**Background**

Assay laboratories copy small volumes from plate to plate all day. By hand this is slow and tiring, and thick or volatile liquids come out wrong. They need an automated benchtop liquid handler that serves 96 wells at once from a deck holding several plates. We expect to build 150 machines a year. Its disposable tips are used by the million.

**Goals**

- Move 0.1 to 12 µL per channel, all 96 channels together, including thick and volatile liquids.
- At 0.1 µL, keep the error within 10 nL.
- Reuse nothing that touches a sample.
- Hold six plates, which the user loads in the open from the front.
- Fill 96-well and 384-well plates.
- Take either a full rack of 96 tips or half of one.
- Stop when the tips meet something unexpected, such as a forgotten lid.
- Hold the tips up when power fails.

**Constraints**

- Plates follow ANSI/SLAS 1 to 4: footprint 127.76 x 85.48 mm, height 14.35 mm, well pitch 9 or 4.5 mm.
- Bench space, including everything that moves out of the machine: 600 mm wide, 700 mm deep, 450 mm high.
- Mass at most 20 kg, so that two people can move it easily.
- An external 24 V supply of 60 W.
- Room temperature, 15 to 35 °C.
- The surface that carries the plates lifts out without tools for cleaning.
- At every plate position, a leak of 40 mL under the plate is caught.
- All outside surfaces are wiped with 70% ethanol.

The designer's answer:

## What 10 nL rules out

Above a sample, even a 30 µL air cushion swells by 30/293 = 0.10 µL per kelvin. That is ten times the allowed error, so air cannot do the metering. Each disposable tip gets its own plunger, which touches the liquid and is thrown away with the barrel.

A 1 mm bore and a 19 mm stroke give 0.785 x 19 = 14.9 µL. The 10 nL limit then means 0.013 mm of plunger travel. That figure rules the head.

The other load cases:

- The head's lift load is taken as 60 N.
- The seals drag with about 0.6 N each, an estimate, so 58 N in all.
- The lift motor runs at up to 170 N mm. On a 2 mm lead at about 36% efficiency it pushes with 2π x 170/2 x 0.36 = 190 N; with the head's own 60 N that makes 250 N. Stalled in a crash, it reaches 230 N mm and so 260 N, which makes the crash load 320 N.
- Someone will lift the machine by its covers: 177 N over four lower cleats, 44 N each.

## Choices that set the layout

| Question | Chosen | Alternative, and why it loses |
|---|---|---|
| What moves front to back? | The deck | A travelling gantry: the user loads the rear row under the head, and the drive carries 60 N of head plus 13 N of crossbeam |
| How are tips held? | Spring collets, locked afterwards | Press-on cones: at only 5 N each, 480 N, against 250 N available |
| What drives the plunger plate? | Four corner screws on one belt | One screw outside the array, 47 mm off centre: 230 N of springs and seals x 47 mm = 10.8 N m of tilt |
| How is the deck pulled? | A belt each side, on one axle | One belt: 10 N x 177 mm of twist passes through the load cells |

## Gripping 96 tips and 96 plungers

The slit collet's 4.92 mm bead springs past a 4.8 mm ring in the tip's cup, with an estimated 0.1 N. The cups of a full rack therefore need about 10 N. The lock plate then pushes a brass spreader into every collet, whose ramps draw the cup's rim against the bottom plate.

Inside each collet runs a chuck for the plunger's head. A sleeve with its own spring wedges the chuck shut on a 15 degree cone, so a tolerance in one channel does not loosen another. The lock plate lifts the sleeves to release them. Its 7.5 mm stroke frees the collets at 2 mm and the chucks at 3.5 mm. To shed tips, both stages rise and the relocked chucks push the tips off by their plungers' heads.

## Moving a plate by micrometres

Both stages ride on four M5 x 0.5 screws at the corners. A 16-tooth pinion turns 32-tooth nuts, so one motor turn moves 0.25 mm. One full step is 0.25/200 = 1.25 µm, or 1 nL. The lock stage's 300 N asks for 300 x 0.25/2π = 12 N mm without friction, about 75 N mm at 16% efficiency.

Four springs press the plunger stage down with 95 N at the bottom and 169 N at the top. Both exceed the seals' 58 N, so while metering the nuts stay on one thread flank. A 1 µm encoder reads the stage itself. The screws are a matched set with 5 µm lead error.

## Heights and reach

Raised tips end at 119 mm above the bench and racked tips reach up to 111 mm, leaving 8 mm. Picking up takes 39 mm of descent and the wells' floors lie 31.5 mm down, so 46 mm of travel serves both.

Half a rack needs the head four pitches, 36 mm, off an outer nest: 106 + 36 = 142 mm from the middle. The rails allow 142.3 mm. At pick-up height the head's underside clears the tray handles by 3 mm.

The lift screw is Tr8x2. Its lead angle, atan(2/7π) = 5.2 degrees, holds the head if thread friction stays above about 0.09.

## A deck that feels what touches it

The deck stands on four 20 kg load cells. If one cell took the whole 320 N crash it would pass its 196 N rating, so its free end lands on the runner after 0.15 mm.

The tray drops over two locating pins; a third pin keeps it from seating back to front. Each position has a 74 x 112 x 5.5 mm sump, about 45 mL. Racked tips hang into theirs, end 1.5 mm above its floor and take up 1 mL of it. Racks 2.5 mm lower would need windows for their tips, through which a leak would run.

## Frame

Two 10 mm side beams carry the deck rails, and two uprights carry the crossbeam. The head hangs 31 mm ahead of the crossbeam's middle. Twist over each half is (60 x 31/2) x 254/(26,000 x 30,000) = 0.0003 rad, about 0.07 mm at the lowered tips. The collets tolerate 0.75 mm of offset.

The beams reach 253 mm ahead of the front cover. With the deck out, the rear row's plates then end 9 mm in front of the cover and clear its window; beams 35 mm shorter would leave them 26 mm inside.

On the base's six feet alone, an estimated 24 N on the tray's front edge would then lift the rear feet, or 14 N with a full tray. Each beam's nose therefore stands on a rubber buffer, 0.235 m ahead of the front feet. Tipping now takes (24 x 0.31 + 177 x 0.235)/0.074, or over 600 N.

## Materials and processes at 150 a year

| Pieces | Material | Process, and what it asks |
|---|---|---|
| Beams, crossbeam, deck, tray, saddle, slide | Aluminium 6061-T6 | Milled, anodised; round inner corners |
| Uprights | Aluminium 6061-T6 | Milled, painted |
| Head plates | Aluminium 6061-T6 | Milled, fits reamed from one datum |
| Base | Aluminium 6061-T6 | Profile cut, then tapped |
| Stop brackets, chain arm, top panel | Steel DC01 | Laser-cut, bent where needed; one thickness per piece |
| Covers | ABS | Formed from 3 mm sheet; cleats bonded in |
| Rear housing | PA12 | Powder printed; no tool |
| Window, badge | PETG | Laser-cut; through cuts only |
| Tip collets | Stainless 17-4PH | Turned, slit |
| Plunger chucks | Stainless 17-4PH | Headed, bored, ground, slit |
| Spreaders, sleeves | Brass C360 | Turned |
| Pulley nuts | Phosphor bronze | Turned, teeth milled |
| Tips, plungers, racks | Medical PP, HDPE, PP | Injection moulded; even walls |

Ball rails, NEMA 14 steppers, belts, lead screws, encoder, load cells, sensors, camera and energy chains are bought.

## Building order

1. Screw beams and uprights to the base, and a rubber buffer under each beam's nose.
2. Fit the deck drive, rails, runners and load cells, then the deck.
3. Fit the crossbeam with its drive, rails and saddle.
4. Build the head on the bench. Each stage lies level on its stops while its nuts are run down singly; only then does the belt tie them together.
5. Hang the head, then fit the lift drive and chain.
6. Lower the covers, fit the light guide and lay the top panel on its magnets.
7. Seat the tray and load tips.

## Check against the brief

| Target | Verdict |
|---|---|
| 12 µL, 96 channels | Met: 14.9 µL |
| 0.1 µL within 10 nL; thick and volatile liquids | To be tested; one step is 1 nL |
| Nothing reused in the sample | Met: barrel and plunger are disposable |
| Six plates, loaded in the open | Six plates: met once the tips are on the head, since a tip rack takes a plate's place. In the open: met; with the deck out, the rear row's plates end 9 mm in front of the front cover |
| ANSI/SLAS plates | Met: the 128.4 x 86.2 mm nests leave 0.64 and 0.72 mm over the footprint, and the standard's tolerance takes at most 0.5 mm |
| 96 and 384 wells | 96: met by the 9 mm array. 384, by offset: to be tested; a 2.0 mm tip has 0.8 mm a side in a 3.6 mm well, the plate's play in its nest takes 0.4 mm, or 0.6 mm with the smallest plate that the standard allows, and the belts' and tips' errors must fit in the rest |
| Full or half rack | To be tested: half a rack leaves only 0.3 mm of travel, and 3 mm over the handles |
| Stop at a forgotten lid | To be tested |
| Tips stay up without power | To be tested with a worn, greased nut |
| 600 x 700 x 450 mm | Met: 532 x 644 x 403 mm over the deck's full travel |
| 20 kg | Met: 18.0 kg |
| 24 V, 60 W | Not shown yet: 48 W is the 2 A allotted to the supply lead; the draw of five motors, light and electronics at their busiest must be summed |
| 15 to 35 °C | To be tested |
| Plate carrier lifts out without tools | Met: no screw holds the tray, and 10 mm of lift clears its pins |
| 40 mL leak at every position | Met at rest: 45 mL at all six, of which racked tips leave 44 mL. On the move it is open: 40 mL stands 0.6 mm below the brim, so the deck's acceleration must be limited to suit |
| Ethanol on all outside surfaces | To be tested: the window, badge and light guide are PETG, since acrylic takes soapy water only. PETG scratches sooner, and all three must pass a wiping test as mounted |

Two more points stay open. The encoder reads one side of the plunger stage, so it cannot see tilt, and the screws' 5 µm lead error alone is 4 nL of the 10. The stage's travel must be measured at all four corners before release; if tilt breaks the limit, the screws must be matched more closely, since one belt turns all four nuts and cannot level the stage. Bleach must be kept off the aluminium; whether the laboratories can do without it has to be asked of the buyer.

design.py (build123d, millimetres) builds the pieces and their assembly, and ends with product, the parts list, where each made piece names the folder of its shop programs. Its other words: bodies: what moves as one, the first standing still; joins: how the copies of a body hold; joints: a tree, each at 0 in the pose drawn; stops: copies that meet at the end of a range; couples: gears, screws, belts and cables; followers: pushed along until they touch; springs: their two ends; order: each copy with the way it comes from, and how far; show: about six seconds of the product at work; carries: the load of its use; yearly: how many are made in a year; spec: the ratings, loads, sizes and flows of such a product; harnesses: wires and cables with their ends, holds and runs, cut to length. Part 1 of 3:

FILE: design.py
"""Benchtop 96-channel positive-displacement liquid handler with a six-place deck."""
from collections import defaultdict, namedtuple
from math import acos, atan2, cos, dist, pi, sin

from build123d import *


# Screws, by their thread; those that touch no plastic are set with medium threadlocker
CLEAR = {3: 3.4, 4: 4.5, 5: 5.5}
CAP_HEAD = {3: 5.5, 4: 7}
BUTTON_HEAD = (5.7, 1.65)
SUNK_D, SUNK_H, CBORE_D, WIDE_M3 = 6.72, 1.86, 6, 3.8
SPACER_D, SPACER_H = 6, 9

# Tower
WIDTH, DEPTH, HEIGHT, CORNER_R = 532, 232, 403, 30
FOOT_H, BASE_T, COVER_T, SEAM = 5, 5, 3, 0.4
BAND_Y, BAND_W, UPRIGHT_T, UPRIGHT_WEB = 119, 46, 20, 5
ARCH_X, ARCH_Z, ARCH_R = 203.5, 184, 36
WINDOW_X, WINDOW_Z, WINDOW_R, WINDOW_T = 217, (133, 199), 50, 3
WINDOW_SCREWS = [(-209, 141), (0, 191), (209, 141)]
BUTTON_AT, BUTTON_D, BUTTON_STROKE = (221, 354), 16, 1.5
BADGE_L, BADGE_W, BADGE_D, BADGE_T = 118, 14, 30, 5
GUIDE_T, RIM_W, LEDGE_W, TOP_T = 5, 3, 24, 1
CLEAT_L, CLEAT_W, CLEAT_H, INSERT_D, INSERT_L = 24, 14, 12, 4, 6
LINER_Z, LINER_T, LINER_HOLES = (60, 127), 2, [(-10, 106), (10, 106)]
JACK_AT, USB_AT, USB_D, PORT_D, PORT_AT = (220, 100), (220, 135), 16, 20, (222, 9)  # in the rear cover
SIDE_X, MID_Y = WIDTH / 2, DEPTH / 2
BASE_Z, COVER_Z = FOOT_H + BASE_T, HEIGHT - GUIDE_T
FIX_X = SIDE_X - UPRIGHT_T / 2
SIDES = (-1, 1)
SIDE_CLEATS = [(s * FIX_X, y) for y in (60, 180) for s in SIDES]
MID_CLEATS = [(0, MID_Y + s * (MID_Y - COVER_T - CLEAT_W / 2)) for s in SIDES]
TOP_SCREWS = SIDE_CLEATS + MID_CLEATS + [(s * FIX_X, BAND_Y) for s in SIDES]  # under the top panel
MAGNETS, MAGNET_D, MAGNET_H = [(x, y) for x in (-200, -70, 70, 200) for y in (14, DEPTH - 14)], 8, 3
UPRIGHT_SCREWS = (-15, 15)

# Side beams, as (y, z), and the housing of the deck motor
BEAM_X, BEAM_T, POCKET_DEPTH = 193, 10, 5
BEAM_OUTLINE = [(-253, 77), (-233, BASE_Z), (-212, BASE_Z), (-200, FOOT_H), (-8, FOOT_H), (0, BASE_Z), (DEPTH, BASE_Z), (DEPTH + 8, FOOT_H), (312, FOOT_H), (319, 77)]
POCKET_Z = 71
BEAM_POCKETS = [((-224, -243), [(-234, 30), (-226, 30)]), ((-163, -218), [(-221, 33), (-203, 38), (-149, 33)]),
                ((-109, -157), [(-133, 10)]), ((-85, -103), [(-124, 17), (-65, 14)]),
                ((-31, -79), [(-55, 6)]), ((-5, -25), [(-46, 14), (-5, 14)])]  # ends of the top edge, lower corners
BEAM_SCREWS = (26, MID_Y, DEPTH - 14)
NOSE_FOOT = -221  # a rubber buffer under each beam's nose, against tipping
LINER_SCREWS = [(MID_Y + y, 68) for y in (-90, 0, 90)]
HOUSING_X, HOUSING_Y, HOUSING_Z, HOUSING_WALL = 258, (DEPTH + 1, 308, 316), (8, 64, 76), 2
HOUSING_SCREWS = [(245, 66), (302, 66)]
BEAM_HOLE = (-11, 65)
FEET = [(s * x, y) for s in SIDES for x, y in ((215, 14), (FIX_X, BAND_Y), (215, DEPTH - 14))]
BASE_SETBACK = 20  # between the beams
CABLE_Y = 50  # where the deck's cable passes under the beam
OUT_X = BEAM_X + BEAM_T

# Ball rails, NEMA 14 motors and GT2 belts
Guide = namedtuple("Guide", "rail_w rail_h pitch seat length width height gap holes thread")
MGN9H, MGN12H = Guide(9, 6.5, 20, 3, 39.9, 20, 10, 2, (16, 15), 3.5), Guide(12, 8, 25, 3.5, 45.4, 27, 13, 3, (20, 20), 4)
BLOCK_H, BLOCK_GRIP = MGN12H.height, 5
STOP_L, STOP_W, STOP_H, STOP_SEAT, STOP_SCREWS = 8, 18, 12, 7, (-4.5, 4.5)
MOTOR_W, MOTOR_L, MOTOR_HOLES, PILOT_D, SHAFT_D, SHAFT_FLAT = 35.2, 36, 26, 22, 5, 2
BELT_PITCH, BELT_W, BELT_T, BELT_OFF = 2, 6, 0.8, 5
PULLEY_TEETH, PULLEY_D, FLANGE_D, SET_Z = 20, 12.2, 16, 8
IDLER_D, IDLER_FLANGE, IDLER_HUB = 9.7, 14, 10.5
IDLER_RISE = (PULLEY_D - IDLER_D) / 2  # keeps the belt's upper run level
KEY_HOLE, SET_DEPTH = 3.4, SET_Z - BELT_OFF  # a hex key reaches the set screws from the plates' edges
SLOT_W, SLOT_RUN = 3.6, 4
TENSIONER_L, TENSIONER_W, TENSIONER_T, TENSIONER_AT, TENSIONER_SCREWS = 44, 16, 4, (-16.5, 3), (-32.5, -22.5)  # from the idler's axis
DRAW_Y, DRAW_Z, CLAMP_Y, HORN_X, HORN_L = 6.5, 5, 2, -14, 6
LUG_L, LUG_W, LUG_H, LUG_X, LUG_HOLES = 8, 12, 8, -44, 5
SHEET_T, BEND_R = 2, 1
ANCHOR_L, ANCHOR_W, ANCHOR_H, CAP_T = 30, 12, 10, 1.5
ANCHOR_SCREWS, CAP_SCREWS, CAP_Y = (-11, 11), (-5, 5), 2.8
BEARING_D, BEARING_BORE, BEARING_W, SHOULDER_D = 16, 8, 5, 14  # 688
BEARING_SEAT, STAGE_SEAT, NUT_JOURNAL, AXLE_JOURNAL = 15.99, 16.01, 8.005, 7.96  # M7, H7, k5, and room for retaining compound
SENSOR_D, SENSOR_L, SENSOR_PROUD, SENSOR_SUNK = 8, 25, 0.6, 0.2  # M8x1; it senses aluminium within 0.8
ANCHOR_Z = PULLEY_D / 2 + BELT_T - ANCHOR_H / 2 - 0.04  # over the pulleys' axes; the cap squeezes the belt
ANCHOR_LAND, ANCHOR_SEAT, ANCHOR_GROOVES, TOOTH_H = BLOCK_H - BELT_OFF - BELT_W / 2, PULLEY_D / 2 - ANCHOR_Z, 15, 0.8

# Deck and tray
DECK_W, DECK_L, DECK_Y, DECK_Z, DECK_T, TRAY_T = 382, 304, -143, 70, 6, 8
SBS_L, SBS_W, SBS_H, SBS_FLANGE, PITCH = 127.76, 85.48, 14.35, 2.41, 9  # ANSI/SLAS 1 to 4
NEST_L, NEST_W, NEST_X, NEST_Y = 128.4, 86.2, 106, 140  # SBS nest, and its pitches
GUIDE_H, GUIDE_BEVEL, TRAY_BEVEL = 5, 2, 1
SUMP, SUMP_DEPTH, DECK_WINDOW, DECK_WINDOW_Y = (74, 112), 5.5, (80, 96), 78
NESTS = [(i * NEST_X, j * NEST_Y / 2) for j in SIDES for i in (-1, 0, 1)]
HANDLE_X, HANDLE_L, HANDLE_W, HANDLE_BAR, HANDLE_T, HANDLE_BEVEL = 170, 104, 31, 12, 8, 1.5
HANDLE_SCREWS = [s * (HANDLE_L - HANDLE_BAR) / 2 for s in SIDES]
LOCATORS, PIN_D, PIN_SEAT, PIN_FIT = [(s * 178, s * 91) for s in SIDES], 6, 5.98, 6.1
BUSH_D, BUSH_L, BUSH_DEPTH, DOME_D, DOME_H, DOME_R = 10, 7, 11, 18, 9, 7
BUSH_MOUTH, MOUTH_DEPTH, KEY_PIN, KEY_PIN_HOLE = 7.5, 6.5, (-178, 91), 8.5
MARKS, MARK_D = [(s * 184, e * (DECK_L / 2 - 7)) for s in SIDES for e in SIDES], 3.5
POSTS, POST_D, POST_H = [(s * 183, 7 - DECK_L / 2) for s in SIDES], 10, 10
RACK_T, RACK_FOOT, RACK_ARCHES, RACK_WALL, RACK_ROOF = 9, 9.5, (46, 72), 1.5, 2
RACK_HOLE, RACK_SEAT, RACK_MOUTH, SEAT_DEPTH = 5, 6.3, 7, 0.5
RIB_L, RIB_T, RIB_H = 83, 1, 6
RACK_H = RACK_FOOT + RACK_T
TRAY_Z = DECK_Z + DECK_T
NEST_Z = TRAY_Z + TRAY_T

# Deck rails, idlers and the red stops
Y_RAIL_L, Y_RAIL_NOSE, Y_RAIL_Z, Y_BLOCKS, Y_BELT_Z, Y_IDLER = 530, -243, 51, 140, 24, -189
BRACKET_FOOT, BRACKET_W, BRACKET_H, BRACKET_FINGER, BRACKET_SCREW = (8, 10), 3.5, 9.5, (12.5, 2.5), (-10.5, 9.5)
Y_RAIL, Y_FRONT_STOP, Y_REAR_STOP = Y_RAIL_NOSE + Y_RAIL_L / 2, DECK_Y - (Y_BLOCKS + MGN9H.length) / 2, Y_RAIL_NOSE + Y_RAIL_L
Y_TRAVEL = Y_REAR_STOP - Y_FRONT_STOP - Y_BLOCKS - MGN9H.length
Y_RAIL_SCREWS = [(Y_RAIL + k * MGN9H.pitch, Y_RAIL_Z) for k in (-12, -6, 0, 6, 12)]
Y_STOP_SCREWS = [(Y_REAR_STOP + STOP_L / 2, Y_RAIL_Z + z) for z in STOP_SCREWS]
Y_BRACKET_SCREW = (Y_FRONT_STOP + BRACKET_SCREW[0], Y_RAIL_Z + BRACKET_SCREW[1])

# Deck drive and load cells
Y_DRIVE, Y_SENSOR = 283, 208
RUNNER_L, RUNNER_T, RUNNER_DROP, TAB_T = 178, 12, 11.5, 4
CELL_L, CELL_H, CELL_SHIM, CELL_SEAT, CELL_Y, CELL_HOLES = 47, 6.3, 0.15, 2.5, 62, (40, 6)
RUNNER_X, TAB_Z = BEAM_X - MGN9H.height - RUNNER_T / 2, BLOCK_H - MGN9H.height
CELL_FIXED, CELL_LIVE = ([(s * RUNNER_X + k * CELL_HOLES[1] / 2, e * (CELL_Y + end * CELL_HOLES[0] / 2))
                          for s in SIDES for e in SIDES for k in SIDES] for end in SIDES)
AXLE_X, AXLE_L, AXLE_SOCKET, SET_HOLE = -BEAM_X - BEARING_W, 398, 22, 3.2
AXLE_SET = BEAM_X - BELT_OFF + SET_Z - AXLE_X
SENSE_BOARD, SENSE_HOLES = (76, 36), [(-33, 0), (33, 0)]

# Gantry
CROSS_L, CROSS_H, CROSS_T, CROSS_Z = 524, 96, 10, 300
CROSS_Y = BAND_Y + BAND_W / 2
CROSS_SCREW_X, CROSS_SCREWS = 254, (-36, 0, 36)
X_RAIL_L, X_RAILS, X_DRIVE, X_IDLER, X_SENSOR = 330, (-30, 30), -200, 170, -154
X_REACH = (X_RAIL_L - MGN12H.length) / 2  # four well pitches past the outer nests
X_RAIL_SCREWS = [(k * MGN12H.pitch, z) for k in (-6, -2, 2, 6) for z in X_RAILS]
X_STOPS = [(s * (X_RAIL_L + STOP_L) / 2, X_RAILS[1]) for s in SIDES]
SADDLE_W, SADDLE_T, SADDLE_DROP, SHELF_L, SHELF_T = 90, 8, 54, 76, 6
Z_RAIL_L, Z_RAILS, Z_RAIL_Z, Z_BLOCK_Z, Z_TRAVEL = 95, (-28, 28), -4.5, 19, 46
Z_RAIL_SCREWS = [(x, Z_RAIL_Z + k * MGN12H.pitch) for x in Z_RAILS for k in (-1.5, 1.5)]
Z_PIN_D, Z_PIN_SEAT, Z_PIN_Z, Z_SENSOR_X, SHELF_SCREWS, SLIDE_SCREWS = 5, 4.98, 5, 32, (-20, 20), (-30, 0, 30)
LEAD_D, LEAD, LEAD_L, NUT_T, NUT_Z, NUT_SCREWS = 8, 2, 90, 12, 30, (-10, 10)
SADDLE_Y = CROSS_Y - BLOCK_H
SLIDE_Y = SADDLE_Y - SADDLE_T - BLOCK_H
LEAD_Y = SLIDE_Y - SADDLE_T - NUT_T / 2
SHELF_Z = CROSS_Z + CROSS_H / 2
BOARD, BOARD_X, BOARD_T = (200, 90), 135, 1.6
BOARD_HOLES = [(x, y) for x in (-95, 0, 95) for y in (-40, 40)]
CAMERA_Z, CAMERA_SCREWS, LOOP_Y = -38, (-16, 16), 59

# Head
HEAD_X, HEAD_Z, HEAD_W, HEAD_L, NOSE_T, PLATE_T = 92, 150, 118, 132, 8, 6
GUARD, GUARD_H, SOCKET_D, SOCKET_MOUTH = (74, 110), 7, 7, 7.8  # the step under the bottom plate, whose sockets take the tips' cups
ROD_X, ROD_D, ROD_PITCH, ROD_L = 47, 5, 0.5, 92  # a full step of the motor meters 1 nanolitre
RODS = [(ROD_X, -48), (ROD_X, 48), (-ROD_X, 48), (-ROD_X, -48)]
RECESS_D, RECESS_DEPTH = 13, 3  # sinks the rods' lower nuts clear of the tips that an offset head leaves in the rack
STAYS = [(s * ROD_X, e * 30) for s in SIDES for e in SIDES]
COLUMNS, COLUMN_D, CLIP_D, CLIP_T, CLIP_GROOVE = [(s * ROD_X, 0) for s in SIDES], 6, 5, 0.7, 0.75  # DIN 6799
SPIGOT_D, SPIGOT_L, SPIGOT_SEAT, SPIGOT_DEPTH, GLIDE_D, GLIDE_SEAT, COLUMN_FIT = 4.99, 2.5, 5.01, 3.2, 8, 7.98, 6.04
NUT_TEETH, NUT_D, GROOVE_D, GROOVE_R, NUT_FACE, NUT_COLLAR = 32, 19.86, 1.2, 9.75, 7, 10  # GT2
PINION_TEETH, PINION_D, PINION_FLANGE, PINION_Y = 16, 9.7, 13, 85  # GT2
ROLLERS, ROLLER_D = [(s * 17, 62) for s in SIDES], 12  # they keep 7 teeth of the pinion and 8 of each nut in mesh
# Four springs press the meter stage down with 95 to 170 N, more than the seals' drag, so that its nuts never change flank
PRELOADS, PRELOAD_ROOM, PRELOAD_SEAT = [(s * ROD_X, e * 15.5) for s in SIDES for e in SIDES], 15, 2.5
PRELOAD_D, PRELOAD_WIRE, PRELOAD_COILS, PRELOAD_FREE = 14, 1.2, 10, 67
LOCK_SENSOR, SENSOR_GAP = (-32, 77), 0.4  # it trips before the stage meets its stop
# A linear encoder reads the meter stage itself, and its reference mark is the stage's home
SCALE_Y, SCALE_L, SCALE_W, SCALE_T, SCALE_GAP, SCALE_SCREWS = -31.5, 42, 16, 3, 1, (-4.5, 4.5)
READER, READER_SCREWS = (12, 22, 8), (-7.5, 7.5)
READER_X = (HEAD_W - READER[0]) / 2
# At 2 the lock stage has unlocked the collets, and at 3.5 the chucks. To shed the tips, both stages then rise 4, so that the chucks slip off
# the plungers; the lock stage returns to 2, and the mouths of the locked chucks push the tips off by their plungers' heads.
LOCK_STROKE, SLEEVE_GAP, METER_STROKE, FLANGE_T = 7.5, 2.3, 19, 1
STAGE_H = 2 * PLATE_T + SPACER_H
LOCK_Z = HEAD_Z + NOSE_T + FLANGE_T
METER_Z = LOCK_Z + STAGE_H + LOCK_STROKE + CLIP_T
CLIPS_Z = (METER_Z - CLIP_T, METER_Z + STAGE_H + METER_STROKE)
CROWN_Z = CLIPS_Z[1] + 3.8
COLUMN_L, COLUMN_GROOVES, COLUMN_THREAD = CROWN_Z - HEAD_Z - NOSE_T, [z - HEAD_Z - NOSE_T for z in CLIPS_Z], 11
PRELOAD_Z = METER_Z + PLATE_T - PRELOAD_SEAT
PRELOAD_L = CROWN_Z + PRELOAD_SEAT - PRELOAD_Z
CHANNELS = [((i - 3.5) * PITCH, (j - 5.5) * PITCH) for j in range(12) for i in range(8)]

# Tip: a bore of 1 and a stroke of 19 give 14.9 microlitres
TIP_L, TIP_BORE, ORIFICE, TIP_CONE, CUP_D, CUP_BORE, CUP_H = 31, 1, 0.4, 1.2, 6.2, 5.05, 9
RING_BORE, RING_DEPTH, MOUTH_D = 4.8, 4.35, 5.6  # the mouth takes a collet that is 0.75 off centre
SEAL_D, SEAL_LAND = 1.02, 0.1  # presses with 9 MPa and drags with 0.6 N
STEM_D, STEM_DEPTH, KNOB_D, KNOB_DEPTH, BULGE_Z = 0.9, 3, 1.3, 3.9, 24

# One channel, from the outside in; cones and threads carry a film of PFPE grease
COLLET_L, COLLET_FLANGE, COLLET_SEAT, COLLET_BORE, LIP_D, LIP_L = 15, 6, 5.2, 3.9, 3.65, 5.5
FINGER_L, FINGER_T, FINGER_GAP, FINGER_NOSE, BEAD_D, BEAD_Z, RAMP_L = 11.5, 0.3, 2.2, 4.05, 4.92, (1.1, 1.6), 0.6
SPREADER_SEAT, PRESS = 3.7, 0.03
SPREADER_D, SPREADER_BORE, SPREADER_NOSE, SPREADER_TAPER = SPREADER_SEAT + PRESS, 2.9, 3.45, 1.4
SLEEVE_D, SLEEVE_BORE, SLEEVE_FLANGE, SLEEVE_LIFT = 2.7, 2.05, 4, LOCK_STROKE - SLEEVE_GAP
SLEEVE_NOSE, SLEEVE_TAPER = 2.45, 0.4  # leads the sleeve back into its spreader after a full stroke
CHUCK_D, CHUCK_NOSE, CHUCK_CONE, CHUCK_THREAD, CHUCK_PITCH, CHUCK_NECK, CHUCK_SLOT = 2, 2.7, (2.2, 3.5), 1.6, 0.35, (1.2, 0.6), (0.4, 0.7)
WAIST_D, WAIST_Z = 1.8, (3.9, 13)  # room for the jaws to open inside the lifted sleeve
JAW_L, SLIT, JAW_BORE, JAW_MOUTH, JAW_DEPTH, NOTCH_GAP, NOTCH_W, NOTCH_Z = 22, 0.5, 1.1, 2.2, 2.6, 1.1, 0.4, 1.3
SPRING_D, SPRING_WIRE, SPRING_COILS, SPRING_FREE = 3, 0.3, 26, 27.5  # presses with 1.05 N, and 1.8 N at full lift
SPREADER_Z = LOCK_Z - COLLET_L + LIP_L - SPREADER_TAPER - 0.3
CHUCK_Z = HEAD_Z - KNOB_DEPTH - NOTCH_Z
SLEEVE_Z = CHUCK_Z + CHUCK_CONE[1] - 0.25  # wedged on the jaws' cone
SPRING_Z = LOCK_Z + PLATE_T + SLEEVE_GAP + FLANGE_T
SPREADER_L, SLEEVE_L = LOCK_Z + PLATE_T - SPREADER_Z, SPRING_Z - SLEEVE_Z
CHUCK_L, SPRING_L = METER_Z + PLATE_T - CHUCK_Z, METER_Z - SPRING_Z

# Cable mounts; those at the ends of the moving loops are screwed down: (x, y, the way the cable runs)
MOUNT_H, EAR_L, EAR_T = 4, 9, 1.5
LOOP_ENDS = {"saddle": (HEAD_X - 10, LOOP_Y, (1, 0)), "shelf": (HEAD_X + 38, LOOP_Y, (1, 0)), "crown": (HEAD_X + 15, LOOP_Y, (-1, 0))}

# Energy chains: where they lie across their axis, and the places of their fixed end, moving end and bend along it
Chain = namedtuple("Chain", "across fixed moving bend radius")
DECK_CHAIN, CROSS_CHAIN = Chain(-67.5, 57.5, DECK_Y + 38, 77.5, 23), Chain(CROSS_Y + CROSS_T / 2, 0, HEAD_X, 162, 20)
CHAIN_W, CHAIN_H, CHAIN_WALL, LINK_L, TIE_X = 18, 12, 2, 12, -8
CHAIN_SCREWS, LINK_SCREWS = (5, 13), [(-5, 14.5), (5, 14.5)]
ARM_ENDS, ARM_H, ARM_KNEE, ARM_TIE = (-26, 68), 2 * CROSS_CHAIN.radius - CHAIN_WALL - SHELF_T, 9.5, 60
ARM_SCREWS = [(CROSS_CHAIN.across + y - SADDLE_Y + SADDLE_T / 2, x) for x, y in LINK_SCREWS]
BASE_THREADS = [(DECK_CHAIN.across, DECK_CHAIN.fixed + y - MID_Y) for y in CHAIN_SCREWS]

UP, DOWN, RIGHT, LEFT, BACK, FRONT = (0, 0, 1), (0, 0, -1), (1, 0, 0), (-1, 0, 0), (0, 1, 0), (0, -1, 0)
ON_FLOOR, HANGING = (Align.CENTER, Align.CENTER, Align.MIN), (Align.CENTER, Align.CENTER, Align.MAX)


def square(pitch, x=0, y=0):
    return [(x + i * pitch / 2, y + j * pitch / 2) for i in SIDES for j in SIDES]


def block_screws(guide, x=0, y=0):
    return [(x + i * guide.holes[0] / 2, y + j * guide.holes[1] / 2) for i in SIDES for j in SIDES]


def drill(points, d, depth=None, z=0, face=None):
    """Holes in the part being built, from height z or from a face; a thread is drawn at its major diameter."""
    with Locations(face or Plane.XY.offset(z)), Locations(*points):
        Hole(d / 2, depth)


def counterbore(points, z, depth, d=CLEAR[3], bore=CBORE_D):
    with Locations(Plane.XY.offset(z)), Locations(*points):
        CounterBoreHole(d / 2, bore / 2, depth)


def countersink(points, z, up=UP):
    """For ISO 10642 M3."""
    with Locations(*[Plane((x, y, z), z_dir=up) for x, y in points]):
        CounterSinkHole(CLEAR[3] / 2, SUNK_D / 2, counter_sink_angle=90)


def turned(*outline):
    """A round piece from its half section, as (diameter, z)."""
    with BuildPart() as piece:
        with BuildSketch(Plane.XZ):
            Polygon(*[(d / 2, z) for d, z in outline], align=None)
        revolve(axis=Axis.Z)
    return piece.part


def tube(d, bore, length):
    return turned((bore, 0), (d, 0), (d, length), (bore, length))


def footprint(inset):
    """The tower's plan, about its middle."""
    with BuildSketch() as plan:
        RectangleRounded(WIDTH - 2 * inset, DEPTH - 2 * inset, max(CORNER_R - inset, 12))
    return plan.sketch


def centred(points):
    return [(x, y - MID_Y) for x, y in points]


def ear(name, x0=0, y0=0):
    """The screw of a loop's mount, in a plate whose origin lies at x0, y0."""
    x, y, (u, v) = LOOP_ENDS[name]
    return x - EAR_L * u - x0, y - EAR_L * v - y0


def folded(*middle):
    """The section of a bent sheet, from its middle line."""
    with BuildSketch() as section:
        with BuildLine():
            FilletPolyline(*middle, radius=BEND_R + SHEET_T / 2)
        trace(line_width=SHEET_T)
    return section.sketch


def tensioner_bed(face):
    """Cuts a tensioner's bed and threads in the part being built; the face's origin is the idler's axis, and its z points into the metal."""
    with BuildSketch() as bed, Locations(TENSIONER_AT):
        RectangleRounded(TENSIONER_L + SLOT_RUN + 0.4, TENSIONER_W + 0.4, 4.2)
    extrude(face * bed.sketch, TENSIONER_T, mode=Mode.SUBTRACT)
    drill([(x, CLAMP_Y) for x in TENSIONER_SCREWS] + [(LUG_X, DRAW_Y + LUG_HOLES)], 3, face=face)


# ---- Frame

def make_base():
    with BuildPart() as base:
        with BuildSketch():
            add(footprint(COVER_T + SEAM))
            with Locations((0, BAND_Y - MID_Y)):
                Rectangle(WIDTH, BAND_W)
            with Locations((0, -MID_Y)):
                RectangleRounded(2 * BEAM_X, 2 * BASE_SETBACK, 4, mode=Mode.SUBTRACT)
            with Locations((-125, 0), (125, 0)):
                RectangleRounded(90, 100, 15, mode=Mode.SUBTRACT)
        extrude(amount=BASE_T)
        drill(centred((s * (BEAM_X + BEAM_T / 2), y) for s in SIDES for y in BEAM_SCREWS), CLEAR[4])
        drill(centred((s * FIX_X, BAND_Y + y) for s in SIDES for y in UPRIGHT_SCREWS), CLEAR[4])
        drill(centred(SIDE_CLEATS), WIDE_M3)
        drill(BASE_THREADS, 3)
    return base.part


def make_beam(side):
    """The inner face lies on z = 0. The right beam takes the motor, the left one the axle's bearing."""
    with BuildPart() as beam:
        with BuildSketch() as outline:
            Polygon(*BEAM_OUTLINE, align=None)
            fillet(outline.vertices(), 7)
            if side > 0:
                with Locations((CABLE_Y, BASE_Z)):
                    Circle(5, mode=Mode.SUBTRACT)
        extrude(amount=BEAM_T)
        with BuildSketch(Plane.XY.offset(BEAM_T)) as pockets:
            for top, lower in BEAM_POCKETS:
                Polygon(*[(y, POCKET_Z) for y in top], *lower, align=None)
            fillet(pockets.vertices(), 3.5)
        extrude(amount=-POCKET_DEPTH, mode=Mode.SUBTRACT)
        drill([*Y_RAIL_SCREWS, *Y_STOP_SCREWS, Y_BRACKET_SCREW, *LINER_SCREWS], 3)
        tensioner_bed(Plane((Y_IDLER, Y_BELT_Z + IDLER_RISE, 0), RIGHT, UP))
        drill([BEAM_HOLE], CLEAR[4])
        drill([(y, BEAM_T / 2) for y in BEAM_SCREWS], 4, 14, face=Plane.XZ.offset(-BASE_Z))
        drill([(NOSE_FOOT, BEAM_T / 2)], 4, 8, face=Plane.XZ.offset(-BASE_Z))
        if side > 0:
            drill([(Y_DRIVE, Y_BELT_Z)], PILOT_D + 0.2)
            countersink(square(MOTOR_HOLES, Y_DRIVE, Y_BELT_Z), 0, DOWN)
            with BuildSketch(Plane.YZ.offset(Y_DRIVE)), Locations((Y_BELT_Z, SET_DEPTH)):
                Circle(KEY_HOLE / 2)
            extrude(amount=MOTOR_W, mode=Mode.SUBTRACT)
            drill(HOUSING_SCREWS, CLEAR[3])
            drill([(Y_SENSOR, Y_BELT_Z)], SENSOR_D)
        else:
            drill([(Y_DRIVE, Y_BELT_Z)], BEARING_SEAT, BEARING_W)
            drill([(Y_DRIVE, Y_BELT_Z)], SHOULDER_D)
            mirror(about=Plane.XY, mode=Mode.REPLACE)
    return beam.part


def make_upright():
    """Lies along x from its foot; the face on z = 0 is the grey band between the covers."""
    length = COVER_Z - BASE_Z
    with BuildPart() as upright:
        Box(length, BAND_W, UPRIGHT_T, align=(Align.MIN, Align.CENTER, Align.MIN))
        with BuildSketch(Plane.XY.offset(UPRIGHT_T)), Locations((132, 0)), GridLocations(0, 21, 1, 2):
            RectangleRounded(215, 16, 6)
        extrude(amount=UPRIGHT_WEB - UPRIGHT_T, mode=Mode.SUBTRACT)
        drill([(y, UPRIGHT_T / 2) for y in UPRIGHT_SCREWS], 4, 14, face=Plane.YZ)
        drill([(0, UPRIGHT_T / 2)], 3, 12, face=Plane.YZ.offset(length))
        for s in SIDES:  # tapped in both edges, so that one piece serves left and right
            drill([(CROSS_Z - BASE_Z + z, SIDE_X - CROSS_SCREW_X) for z in CROSS_SCREWS], 4, 14, face=Plane.XZ.offset(s * BAND_W / 2))
    return upright.part


def make_crossbeam():
    with BuildPart() as beam:
        Box(CROSS_L, CROSS_H, CROSS_T, align=ON_FLOOR)
        drill([(s * CROSS_SCREW_X, z) for s in SIDES for z in CROSS_SCREWS], CLEAR[4])
        drill(X_RAIL_SCREWS + [(x, z + k) for x, z in X_STOPS for k in STOP_SCREWS], 3)
        drill([(BOARD_X + x, z) for x, z in BOARD_HOLES] + [(x, CAMERA_Z) for x in CAMERA_SCREWS], 3)
        tensioner_bed(Plane((X_IDLER, IDLER_RISE, CROSS_T), LEFT, DOWN))
        drill([(CROSS_CHAIN.fixed + x, CROSS_T / 2) for x in CHAIN_SCREWS], 3, 8, face=Plane.XZ.offset(-CROSS_H / 2))
        drill([(X_DRIVE, CROSS_T - SET_DEPTH)], KEY_HOLE, CROSS_H / 2, face=Plane.XZ.offset(-CROSS_H / 2))
        drill([(X_SENSOR, 0)], SENSOR_D)
        drill([(X_DRIVE, 0)], PILOT_D + 0.2)
        countersink(square(MOTOR_HOLES, X_DRIVE), CROSS_T)
    return beam.part


def make_tensioner(hand):
    """Carries an idler. A screw in its horn draws it along its bed until the belt has 20 N, and two more clamp it."""
    with BuildPart() as tensioner:
        with BuildSketch():
            with Locations(TENSIONER_AT):
                RectangleRounded(TENSIONER_L, TENSIONER_W, 4)
            with Locations(*[(x, CLAMP_Y) for x in TENSIONER_SCREWS]):
                SlotCenterToCenter(SLOT_RUN, SLOT_W, mode=Mode.SUBTRACT)
        extrude(amount=TENSIONER_T)
        with BuildSketch(Plane.XY.offset(TENSIONER_T)), Locations((HORN_X, DRAW_Y)):
            RectangleRounded(HORN_L, 7, 1)
        extrude(amount=LUG_H)
        drill([(0, 0)], 3)
        drill([(DRAW_Y, TENSIONER_T + DRAW_Z)], 3, face=Plane.YZ)
        if hand < 0:
            mirror(about=Plane.XZ, mode=Mode.REPLACE)
    return tensioner.part


def make_tension_lug():
    """The draw screw's head bears on it."""
    with BuildPart() as lug:
        with BuildSketch(), Locations((0, -LUG_HOLES / 2)):
            RectangleRounded(LUG_L, LUG_W, 1)
        extrude(amount=LUG_H)
        drill([(0, 0)], CLEAR[3])
        drill([(-LUG_HOLES, DRAW_Z)], CLEAR[3], face=Plane.YZ)
    return lug.part


def make_stop_bracket(hand):
    """Its foot lies against the rail's flank, and its finger reaches over the rail, under the deck's post; the carriage meets it at x = 0."""
    flank, (reach, width) = MGN9H.rail_w / 2, BRACKET_FINGER
    with BuildPart() as bracket:
        with BuildSketch() as foot, Locations(BRACKET_SCREW):
            Rectangle(*BRACKET_FOOT)
            fillet(foot.vertices().group_by(Axis.Y)[-1], 2)
        extrude(amount=SHEET_T)
        with BuildSketch(Plane.XZ.offset(-flank)):
            add(folded((BRACKET_SCREW[0], SHEET_T / 2), (-SHEET_T / 2, SHEET_T / 2), (-SHEET_T / 2, BRACKET_H)))
        extrude(amount=BRACKET_W, dir=BACK)
        with Locations((0, flank, BRACKET_H)):
            Box(SHEET_T, reach, width, align=Align.MAX)
        drill([BRACKET_SCREW], CLEAR[3])
        if hand < 0:
            mirror(about=Plane.XZ, mode=Mode.REPLACE)
    return bracket.part


def make_end_stop():
    with BuildPart() as stop:
        Box(STOP_L, STOP_W, STOP_H, align=ON_FLOOR)
        fillet(stop.edges().filter_by(Axis.Z), 1)
        counterbore([(0, y) for y in STOP_SCREWS], STOP_H, STOP_H - STOP_SEAT)
    return stop.part


def make_spacer():
    return tube(SPACER_D, CLEAR[3], SPACER_H)


# ---- Covers

def cover_leg(side):
    """How far the front (-1) or rear (1) cover reaches round the side."""
    return MID_Y - side * (BAND_Y - MID_Y) - BAND_W / 2 - SEAM


def cover_cutouts(side):
    """The arch and the holes, as seen from outside."""
    if side < 0:
        holes = [(*at, CLEAR[3]) for at in WINDOW_SCREWS] + [(*BUTTON_AT, BUTTON_D + 0.3)]
    else:
        holes = [(-x, z, d) for (x, z), d in ((JACK_AT, 8.3), (USB_AT, USB_D + 0.3), (PORT_AT, PORT_D))]
    with BuildSketch() as cutouts:
        RectangleRounded(2 * ARCH_X, 2 * ARCH_Z, ARCH_R)
        for x, z, d in holes:
            with Locations((x, z)):
                Circle(d / 2)
    return cutouts.sketch


def make_cover(side):
    with BuildPart() as cover:
        with BuildSketch(Plane.XY.offset(FOOT_H)):
            with Locations((0, MID_Y)):
                add(footprint(0))
                add(footprint(COVER_T), mode=Mode.SUBTRACT)
            Rectangle(2 * WIDTH, 2 * cover_leg(side), mode=Mode.INTERSECT)
        extrude(amount=COVER_Z - FOOT_H)
        with BuildSketch(Plane.XZ):
            add(cover_cutouts(side))
        extrude(amount=-COVER_T, mode=Mode.SUBTRACT)
    return cover.part


def make_cleat():  # solvent-bonded inside a cover
    with BuildPart() as cleat:
        Box(CLEAT_L, CLEAT_W, CLEAT_H, align=ON_FLOOR)
        drill([(0, 0)], INSERT_D)
    return cleat.part


def make_window():
    low, high = WINDOW_Z
    with BuildPart() as window:
        with BuildSketch() as pane:
            Rectangle(2 * WINDOW_X, high - low, align=(Align.CENTER, Align.MIN))
            fillet(pane.vertices().group_by(Axis.Y)[-1], WINDOW_R)
            fillet(pane.vertices().group_by(Axis.Y)[0], 3)
        extrude(amount=WINDOW_T)
        drill([(x, z - low) for x, z in WINDOW_SCREWS], WIDE_M3)
    return window.part


def make_badge():
    with BuildPart() as badge:
        with BuildSketch():
            RectangleRounded(BADGE_L, BADGE_W, 2, align=(Align.MAX, Align.CENTER))
            Circle(BADGE_D / 2)
        extrude(amount=BADGE_T)
        drill([(0, 0)], BUTTON_D + 0.3)
    return badge.part


def make_light_guide():
    """A frame that is lit from its inner edge; the top panel lies in its rebate, on magnets, and covers its screws."""
    with BuildPart() as guide:
        extrude(footprint(0), GUIDE_T)
        extrude(footprint(LEDGE_W), GUIDE_T, mode=Mode.SUBTRACT)
        with BuildSketch(Plane.XY.offset(GUIDE_T)):
            add(footprint(RIM_W))
        extrude(amount=-TOP_T, mode=Mode.SUBTRACT)
        countersink(centred(TOP_SCREWS), GUIDE_T - TOP_T)
        drill(centred(MAGNETS), MAGNET_D + 0.1, MAGNET_H, GUIDE_T - TOP_T)
    return guide.part


def make_top_panel():
    with BuildPart() as panel:
        extrude(footprint(RIM_W + SEAM), TOP_T)
    return panel.part


def make_liner():
    low, high = LINER_Z
    with BuildPart() as liner:
        with BuildSketch():
            RectangleRounded(DEPTH - 2 * COVER_T - 2, high - low, 2, align=(Align.CENTER, Align.MIN))
        extrude(amount=LINER_T)
        drill([(y - MID_Y, z - low) for y, z in LINER_SCREWS] + [(y, z - low) for y, z in LINER_HOLES], CLEAR[3])
    return liner.part


def make_rear_housing():
    """Open toward the beam (x = 0) and below."""
    (front, heel, rear), (low, eave, high), width = HOUSING_Y, HOUSING_Z, HOUSING_X - OUT_X
    with BuildPart() as housing:
        with BuildSketch(Plane.YZ):
            Polygon((0, low), (heel - front, low), (rear - front, high), (0, high), align=None)
        extrude(amount=width)
        split(bisect_by=Plane((0, 0, high), z_dir=(high - eave, 0, width)), keep=Keep.BOTTOM)
        roof, back = housing.faces().sort_by(Axis.Z)[-1], housing.faces().sort_by(Axis.Y)[-1]
        fillet([roof.edges().sort_by(Axis.X)[-1], back.edges().sort_by(Axis.X)[-1], back.edges().sort_by(Axis.Z)[-1]], 7)
        offset(amount=-HOUSING_WALL, openings=[housing.faces().sort_by(axis)[0] for axis in (Axis.X, Axis.Z)])
        screws = [(y - front, z) for y, z in HOUSING_SCREWS]
        with BuildSketch(Plane.YZ), Locations(*screws), Locations((0, 2)):  # bosses
            Rectangle(8, 12)
        extrude(amount=8)
        drill(screws, 2.3, 8, face=Plane.YZ)
        drill([(PORT_AT[0] - OUT_X, PORT_AT[1])], PORT_D, HOUSING_WALL, face=Plane.XZ)
    return housing.part


# ---- Deck and tray

def make_runner():  # joins two carriages and bears two load cells, which land on it at about their rated load
    top, anchor = DECK_Z - CELL_H - Y_RAIL_Z, Y_BELT_Z + ANCHOR_Z - Y_RAIL_Z
    with BuildPart() as runner:
        with BuildSketch(), Locations((0, top)):
            RectangleRounded(RUNNER_L, top + RUNNER_DROP, 1, align=(Align.CENTER, Align.MAX))
        extrude(amount=RUNNER_T)
        with BuildSketch(Plane.XY.offset(TAB_Z)) as tab:  # for the belt's anchor
            Rectangle(2 * ANCHOR_L, 2 * RUNNER_DROP)
            Rectangle(ANCHOR_L, 4 - anchor, align=(Align.CENTER, Align.MAX))
            fillet(tab.vertices(), 4.5)
        extrude(amount=TAB_T)
        counterbore([p for s in SIDES for p in block_screws(MGN9H, s * Y_BLOCKS / 2)], RUNNER_T, RUNNER_T - BLOCK_GRIP)
        drill([(x, anchor) for x in ANCHOR_SCREWS], CLEAR[3])
        drill([(y, x - RUNNER_X + RUNNER_T / 2) for x, y in CELL_FIXED if x > 0], 3, 8, face=Plane.XZ.offset(-top))
    return runner.part


def make_belt_anchor():  # the teeth of both ends of the belt lie in its grooves
    with BuildPart() as anchor:
        Box(ANCHOR_L, ANCHOR_W, ANCHOR_H, align=(Align.CENTER, Align.MIN, Align.CENTER))
        seat = Plane((0, ANCHOR_LAND, ANCHOR_SEAT))
        with BuildSketch(seat):
            Rectangle(ANCHOR_L, ANCHOR_W, align=(Align.CENTER, Align.MIN))
        extrude(amount=BELT_T, mode=Mode.SUBTRACT)
        with BuildSketch(seat), GridLocations(BELT_PITCH, 0, ANCHOR_GROOVES, 1):
            RectangleRounded(GROOVE_D, ANCHOR_W, 0.55, align=(Align.CENTER, Align.MIN))
        extrude(amount=-TOOTH_H, mode=Mode.SUBTRACT)
        drill([(x, CAP_Y) for x in CAP_SCREWS], 3)
        drill([(x, 0) for x in ANCHOR_SCREWS], 3, face=Plane.XZ)
    return anchor.part


def make_belt_cap():
    with BuildPart() as cap:
        with BuildSketch(), Locations((0, ANCHOR_W / 2)):
            RectangleRounded(ANCHOR_L, ANCHOR_W - 0.2, 1)
        extrude(amount=CAP_T)
        drill([(x, CAP_Y) for x in CAP_SCREWS], 3.2)
    return cap.part


def make_axle():  # ground h6 bar; it slips over the motor's shaft and drives both deck belts
    with BuildPart() as axle:
        add(turned((0, 0), (AXLE_JOURNAL, 0), (AXLE_JOURNAL, BEARING_W + 1), (BEARING_BORE, BEARING_W + 1), (BEARING_BORE, AXLE_L), (0, AXLE_L)))
        drill([(0, 0)], SHAFT_D + 0.02, AXLE_SOCKET, z=AXLE_L)
        drill([(0, AXLE_SET)], SET_HOLE, BEARING_BORE / 2 - SHAFT_FLAT, face=Plane.YZ.offset(BEARING_BORE / 2))
    return axle.part


def make_deck():
    with BuildPart() as deck:
        with BuildSketch() as outline:
            Rectangle(DECK_W, DECK_L)
            with Locations((0, -DECK_L / 2)):
                Rectangle(DECK_W - 28, 24, mode=Mode.SUBTRACT)
            fillet(outline.vertices(), 4)
            with GridLocations(NEST_X, 2 * DECK_WINDOW_Y, 3, 2):  # the bar between the rows roofs the sensor board
                RectangleRounded(*DECK_WINDOW, 8, mode=Mode.SUBTRACT)
            with GridLocations(2 * RUNNER_X, 2 * CELL_Y - CELL_HOLES[0], 2, 2):  # room for the cells' screws
                SlotOverall(15, 9, mode=Mode.SUBTRACT)
        extrude(amount=DECK_T)
        with BuildSketch(Plane.XY.offset(DECK_T)), GridLocations(2 * RUNNER_X, 2 * CELL_Y + CELL_HOLES[0], 2, 2):
            SlotOverall(15, 9)
        extrude(amount=CELL_SEAT - DECK_T, mode=Mode.SUBTRACT)
        drill(CELL_LIVE, CLEAR[3])
        drill([*LOCATORS, KEY_PIN], PIN_SEAT)
        drill(POSTS, 4)
        drill(SENSE_HOLES + [(DECK_CHAIN.across + x, DECK_CHAIN.moving + y - DECK_Y) for y, x in LINK_SCREWS], 3)
    return deck.part


def nest_guides():
    """The bevelled blocks round the SBS nests, as (x, y, width, length); corners and long sides stay open."""
    gap_x, gap_y, lap = NEST_X - NEST_W, NEST_Y - NEST_L, 19
    edge = NEST_X + NEST_W / 2
    ends = [(NEST_X / 2, gap_x + 2 * lap), (edge + (gap_y - lap) / 2, gap_y + lap)]
    flanks = [(NEST_X / 2, gap_x), (edge + gap_y / 2, gap_y)]
    return ([(s * x, j * NEST_Y, w, gap_y) for s in SIDES for x, w in ends for j in (-1, 0, 1)]
            + [(s * x, j * NEST_Y / 2 + e * 47, w, lap) for s in SIDES for x, w in flanks for j in SIDES for e in SIDES])


def make_tray():
    """A sump in every nest catches spills; racked tips hang into it, and end 1.5 above its floor."""
    with BuildPart() as tray:
        with BuildSketch() as outline:
            RectangleRounded(DECK_W, DECK_L, 3)
            with PolarLocations(DECK_W / 2, 2):  # finger room under the handles
                Trapezoid(HANDLE_L + 12, 12, 45, rotation=90, mode=Mode.SUBTRACT)
            fillet(outline.vertices().filter_by_position(Axis.Y, -HANDLE_L, HANDLE_L), 6)
        extrude(amount=TRAY_T)
        chamfer(tray.edges().group_by(Axis.Z)[-1], TRAY_BEVEL)
        with BuildSketch(Plane.XY.offset(TRAY_T)), Locations(*NESTS):
            RectangleRounded(*SUMP, 8)
        extrude(amount=-SUMP_DEPTH, mode=Mode.SUBTRACT)
        with BuildSketch(Plane.XY.offset(TRAY_T)):
            for x, y, w, length in nest_guides():
                with Locations((x, y)):
                    RectangleRounded(w, length, 4)
        extrude(amount=GUIDE_H)
        chamfer(tray.edges().group_by(Axis.Z)[-1], GUIDE_BEVEL)
        drill(LOCATORS, BUSH_D)
        drill([KEY_PIN], KEY_PIN_HOLE)  # back to front, the tray stands on this pin and can't be seated
        drill(MARKS, MARK_D)
        drill([(s * HANDLE_X, y) for s in SIDES for y in HANDLE_SCREWS], 3)
    return tray.part


def make_handle():
    with BuildPart() as handle:
        with BuildSketch() as plan, Locations((-HANDLE_BAR / 2, 0)):
            RectangleRounded(2 * HANDLE_W, HANDLE_L, HANDLE_BAR + 6)
            RectangleRounded(2 * (HANDLE_W - HANDLE_BAR), HANDLE_L - 2 * HANDLE_BAR, 6, mode=Mode.SUBTRACT)
            Rectangle(HANDLE_W, HANDLE_L, align=(Align.MAX, Align.CENTER), mode=Mode.SUBTRACT)
            fillet(plan.vertices().group_by(Axis.X)[0], 4)
        extrude(amount=HANDLE_T)
        chamfer(handle.edges().filter_by(Plane.XY), HANDLE_BEVEL)
        counterbore([(0, y) for y in HANDLE_SCREWS], HANDLE_T, 3)
    return handle.part


def make_locator():
    """A domed bush in the tray, which drops over a pin of the deck. Only the pin's last 1.5 fit, so that a tilted tray comes off."""
    bore = turned((0, 0), (BUSH_MOUTH, 0), (BUSH_MOUTH, MOUTH_DEPTH), (PIN_FIT, MOUTH_DEPTH + 0.4), (PIN_FIT, BUSH_DEPTH), (0, BUSH_DEPTH))
    with BuildPart() as locator:
        Cylinder(DOME_D / 2, DOME_H, align=ON_FLOOR)
        fillet(locator.edges().sort_by(Axis.Z)[-1], DOME_R)
        with Locations((0, 0, -BUSH_L)):
            Cylinder((BUSH_D + PRESS) / 2, BUSH_L, align=ON_FLOOR)
        with Locations((0, 0, -BUSH_L)):
            add(bore, mode=Mode.SUBTRACT)
    return locator.part


def rack_body(inset=0, height=RACK_H):
    with BuildPart() as body:
        with BuildSketch():
            RectangleRounded(SBS_W - 2 * inset, SBS_L - 2 * inset, 2.5 - inset)
        extrude(amount=height, taper=1)
    return body.part


def make_tip_rack():
    """A plate on four corner feet, with the ANSI/SLAS footprint and 96 grid. A shallow seat in each hole centres the tip's cup."""
    seat = turned((0, -SEAT_DEPTH), (RACK_SEAT, -SEAT_DEPTH), (RACK_MOUTH, 0), (0, 0))
    with BuildPart() as rack:
        add(rack_body())
        add(rack_body(RACK_WALL, RACK_H - RACK_ROOF), mode=Mode.SUBTRACT)
        for side, span in zip((Plane.XZ, Plane.YZ), RACK_ARCHES):
            with BuildSketch(side):
                Trapezoid(span, RACK_FOOT, 80, align=(Align.CENTER, Align.MIN))
            extrude(amount=SBS_L, both=True, mode=Mode.SUBTRACT)
        with BuildSketch(Plane.XY.offset(RACK_H - RACK_ROOF)), GridLocations(0, 2 * PITCH, 1, 5):
            Rectangle(RIB_L, RIB_T)
        extrude(amount=-RIB_H, taper=0.6)
        drill(CHANNELS, RACK_HOLE)
        with Locations(*[(x, y, RACK_H) for x, y in CHANNELS]):
            add(seat, mode=Mode.SUBTRACT)
    return rack.part


# ---- Gantry

def make_saddle():
    with BuildPart() as saddle:
        with BuildSketch():
            with Locations((0, -SADDLE_DROP)):
                Rectangle(SADDLE_W, SADDLE_DROP + CROSS_H / 2, align=(Align.CENTER, Align.MIN))
            with Locations((0, Z_PIN_Z - Z_TRAVEL / 2 + 1)):  # its lower end stops the head
                SlotOverall(Z_TRAVEL + Z_PIN_D + 2, 7, rotation=90, mode=Mode.SUBTRACT)
        extrude(amount=SADDLE_T)
        screws = [p for z in X_RAILS for p in block_screws(MGN12H, 0, z)] + [(x, ANCHOR_Z) for x in ANCHOR_SCREWS]
        counterbore(screws, SADDLE_T, SADDLE_T - BLOCK_GRIP)
        drill(Z_RAIL_SCREWS, 3)
        drill([(x, SADDLE_T / 2) for x in SHELF_SCREWS], 4, 14, face=Plane.XZ.offset(-CROSS_H / 2))
    return saddle.part


def make_motor_shelf():
    with BuildPart() as shelf:
        with BuildSketch(), Locations((0, SADDLE_Y - LEAD_Y)):
            RectangleRounded(SADDLE_W, SHELF_L, 4, align=(Align.CENTER, Align.MAX))
        extrude(amount=SHELF_T)
        drill([(0, 0)], PILOT_D + 0.2)
        countersink(square(MOTOR_HOLES), 0, DOWN)
        drill([(x, SADDLE_Y - SADDLE_T / 2 - LEAD_Y) for x in SHELF_SCREWS], CLEAR[4])
        drill([(Z_SENSOR_X, SLIDE_Y - SADDLE_T / 2 - LEAD_Y)], SENSOR_D)
        drill([ear(name, HEAD_X, LEAD_Y) for name in ("saddle", "shelf")], 3)
    return shelf.part


def make_chain_arm():
    """Stands on the motor shelf, under its screws, and carries the moving end of the cross chain."""
    low, high = SHEET_T / 2, ARM_H - SHEET_T / 2
    with BuildPart() as arm:
        with BuildSketch(Plane.XZ.offset(-ARM_ENDS[0])):
            add(folded((-7, low), (ARM_KNEE, low), (ARM_KNEE, high), (ARM_SCREWS[0][0] + 5, high)))
        extrude(amount=ARM_ENDS[1] - ARM_ENDS[0], dir=BACK)
        drill([(0, y) for y in SHELF_SCREWS], CLEAR[4])
        drill(ARM_SCREWS, 3)
    return arm.part


def make_slide():
    foot = CROWN_Z + PLATE_T - CROSS_Z
    with BuildPart() as slide:
        with BuildSketch(), Locations((0, foot)):
            Rectangle(SADDLE_W, CROSS_H / 2 - foot, align=(Align.CENTER, Align.MIN))
        extrude(amount=SADDLE_T)
        counterbore([p for x in Z_RAILS for p in block_screws(MGN12H, x, Z_BLOCK_Z)], SADDLE_T, SADDLE_T - BLOCK_GRIP)
        drill([(x, NUT_Z) for x in NUT_SCREWS], 4)
        drill([(0, Z_PIN_Z)], Z_PIN_SEAT)
        drill([(x, SADDLE_T / 2) for x in SLIDE_SCREWS], 4, 14, face=Plane.XZ.offset(-foot))
    return slide.part


# ---- Head

def head_blank(thickness):
    with BuildPart() as blank:
        with BuildSketch():
            RectangleRounded(HEAD_W, HEAD_L, 8)
        extrude(amount=thickness)
    return blank.part


def make_bottom_plate():
    with BuildPart() as plate:
        with BuildSketch() as outline:
            Rectangle(HEAD_W, HEAD_L)
            with Locations((LOCK_SENSOR[0], 0)):  # the target of the lock stage's sensor
                Rectangle(20, LOCK_SENSOR[1] + 7, align=(Align.CENTER, Align.MIN))
            fillet(outline.vertices(), 8)
        extrude(amount=NOSE_T)
        with BuildSketch():
            RectangleRounded(*GUARD, 4)
        extrude(amount=-GUARD_H)
        with Locations(*[Plane((x, y, -GUARD_H), z_dir=DOWN) for x, y in CHANNELS]):
            CounterSinkHole(SOCKET_D / 2, SOCKET_MOUTH / 2, GUARD_H, 90)
        drill(CHANNELS, COLLET_SEAT)
        drill(RODS, ROD_D)
        drill(RODS, RECESS_D, RECESS_DEPTH)
        drill(COLUMNS, SPIGOT_SEAT, SPIGOT_DEPTH, NOSE_T)
        countersink(COLUMNS, 0, DOWN)
    return plate.part


def make_stage_plate(seat, sprung=False):
    """The lock plate, with the spreaders pressed in, or the plunger plate, with the chucks screwed in."""
    with BuildPart() as plate:
        add(head_blank(PLATE_T))
        drill(CHANNELS, seat)
        counterbore(RODS, PLATE_T, BEARING_W, SHOULDER_D, STAGE_SEAT)
        drill(COLUMNS, GLIDE_SEAT)
        drill(STAYS + [(x, -y if sprung else y) for x, y in ROLLERS], 3)
        if sprung:
            drill(PRELOADS, PRELOAD_ROOM, PRELOAD_SEAT, PLATE_T)
    return plate.part


def make_keeper():  # shuts a stage's pulley nuts in; their motor slides in its slots to tension the belt
    with BuildPart() as keeper:
        with BuildSketch() as outline:
            Rectangle(HEAD_W, HEAD_L)
            Rectangle(84, PINION_Y + 20, align=(Align.CENTER, Align.MIN))
            Rectangle(72, 112, mode=Mode.SUBTRACT)
            fillet(outline.vertices(), 8)
            with Locations((0, PINION_Y)):
                SlotCenterToCenter(SLOT_RUN, PILOT_D + 0.2, rotation=90, mode=Mode.SUBTRACT)
                with Locations(*square(MOTOR_HOLES)):
                    SlotCenterToCenter(SLOT_RUN, SLOT_W, rotation=90, mode=Mode.SUBTRACT)
        extrude(amount=PLATE_T)
        drill(RODS, STAGE_SEAT, BEARING_W)
        drill(RODS, SHOULDER_D)
        drill(COLUMNS, GLIDE_SEAT)
        drill(PRELOADS, PRELOAD_ROOM)
        drill([LOCK_SENSOR], SENSOR_D)
        countersink(STAYS + ROLLERS, PLATE_T)
        drill([(SCALE_Y + y, PLATE_T / 2) for y in SCALE_SCREWS], 3, 8, face=Plane((-HEAD_W / 2, 0, 0), FRONT, LEFT))
    return keeper.part


def make_crown_plate():
    with BuildPart() as plate:
        add(head_blank(PLATE_T))
        drill(RODS, CLEAR[5])
        drill(COLUMNS, SPIGOT_SEAT, SPIGOT_DEPTH)
        countersink(COLUMNS, PLATE_T)
        drill(PRELOADS, PRELOAD_ROOM, PRELOAD_SEAT)
        drill([(x, SLIDE_Y - SADDLE_T / 2 - MID_Y) for x in SLIDE_SCREWS], CLEAR[4])
        drill([(READER_X, SCALE_Y + y) for y in READER_SCREWS], 3)
        drill([ear("crown", HEAD_X, MID_Y)], 3)
    return plate.part

def make_column():  # guides both stages; its spigots stand in reamed seats, and its clips are the stages' stops
    with BuildPart() as column:
        Cylinder(COLUMN_D / 2, COLUMN_L, align=ON_FLOOR)
        with Locations((0, 0, -SPIGOT_L)):
            Cylinder(SPIGOT_D / 2, COLUMN_L + 2 * SPIGOT_L, align=ON_FLOOR)
        groove = tube(COLUMN_D, CLIP_D, CLIP_GROOVE)
        with Locations(*[(0, 0, z) for z in COLUMN_GROOVES]):
            add(groove, mode=Mode.SUBTRACT)
        for z in (-SPIGOT_L, COLUMN_L + SPIGOT_L):
            drill([(0, 0)], 3, COLUMN_THREAD, z)
    return column.part


def make_pulley_nut():
    with BuildPart() as nut:
        with BuildSketch():
            Circle(NUT_D / 2)
            with PolarLocations(GROOVE_R, NUT_TEETH):
                Circle(GROOVE_D / 2, mode=Mode.SUBTRACT)
        extrude(amount=NUT_FACE / 2, both=True)
        Cylinder(NUT_COLLAR / 2, SPACER_H)
        Cylinder(NUT_JOURNAL / 2, SPACER_H + 2 * BEARING_W)
        drill([(0, 0)], ROD_D)
    return nut.part


def collet_outline():
    seat, lower, upper = COLLET_L - FLANGE_T, LIP_D + 2 * FINGER_T, COLLET_BORE + 2 * FINGER_T
    return [(FINGER_NOSE, 0), *[(BEAD_D, z) for z in BEAD_Z], (lower, BEAD_Z[1] + RAMP_L), (lower, LIP_L - 1), (upper, LIP_L - 0.4),
            (upper, FINGER_L), (COLLET_SEAT + PRESS, FINGER_L + 0.3), (COLLET_SEAT + PRESS, seat), (COLLET_FLANGE, seat), (COLLET_FLANGE, COLLET_L)]


def make_tip_collet():
    """Its bead is 0.12 over the cup's ring: unlocked, the four fingers spring past the ring with 0.1 N, and let go with 0.3 N.
    The spreader backs them, so that each presses its ramp under the ring with 1 N and draws the cup's rim against the bottom plate."""
    with BuildPart() as collet:
        add(turned(*collet_outline(), (COLLET_BORE, COLLET_L), (COLLET_BORE, LIP_L + 0.08), (LIP_D, LIP_L), (LIP_D, 0)))
        for angle in (0, 90):
            Box(FINGER_GAP, COLLET_FLANGE, FINGER_L, rotation=(0, 0, angle), align=ON_FLOOR, mode=Mode.SUBTRACT)
    return collet.part


def spreader_outline():
    return [(SPREADER_NOSE, 0), (SPREADER_D, SPREADER_TAPER), (SPREADER_D, SPREADER_L)]


def make_spreader():  # the tip's lock sleeve
    return turned(*spreader_outline(), (SPREADER_BORE, SPREADER_L), (SPREADER_BORE, 0))


def make_chuck_sleeve():  # its spring drives it onto the chuck's cone; the lock plate lifts it off
    return turned((SLEEVE_NOSE, 0), (SLEEVE_D, SLEEVE_TAPER), (SLEEVE_D, SLEEVE_L - FLANGE_T), (SLEEVE_FLANGE, SLEEVE_L - FLANGE_T),
                  (SLEEVE_FLANGE, SLEEVE_L), (SLEEVE_BORE, SLEEVE_L), (SLEEVE_BORE, 0))


def chuck_outline(end=CHUCK_THREAD):
    return [(CHUCK_NOSE, 0), (CHUCK_NOSE, CHUCK_CONE[0]), (CHUCK_D, CHUCK_CONE[1]), (CHUCK_D, CHUCK_L - PLATE_T), (end, CHUCK_L - PLATE_T), (end, CHUCK_L)]
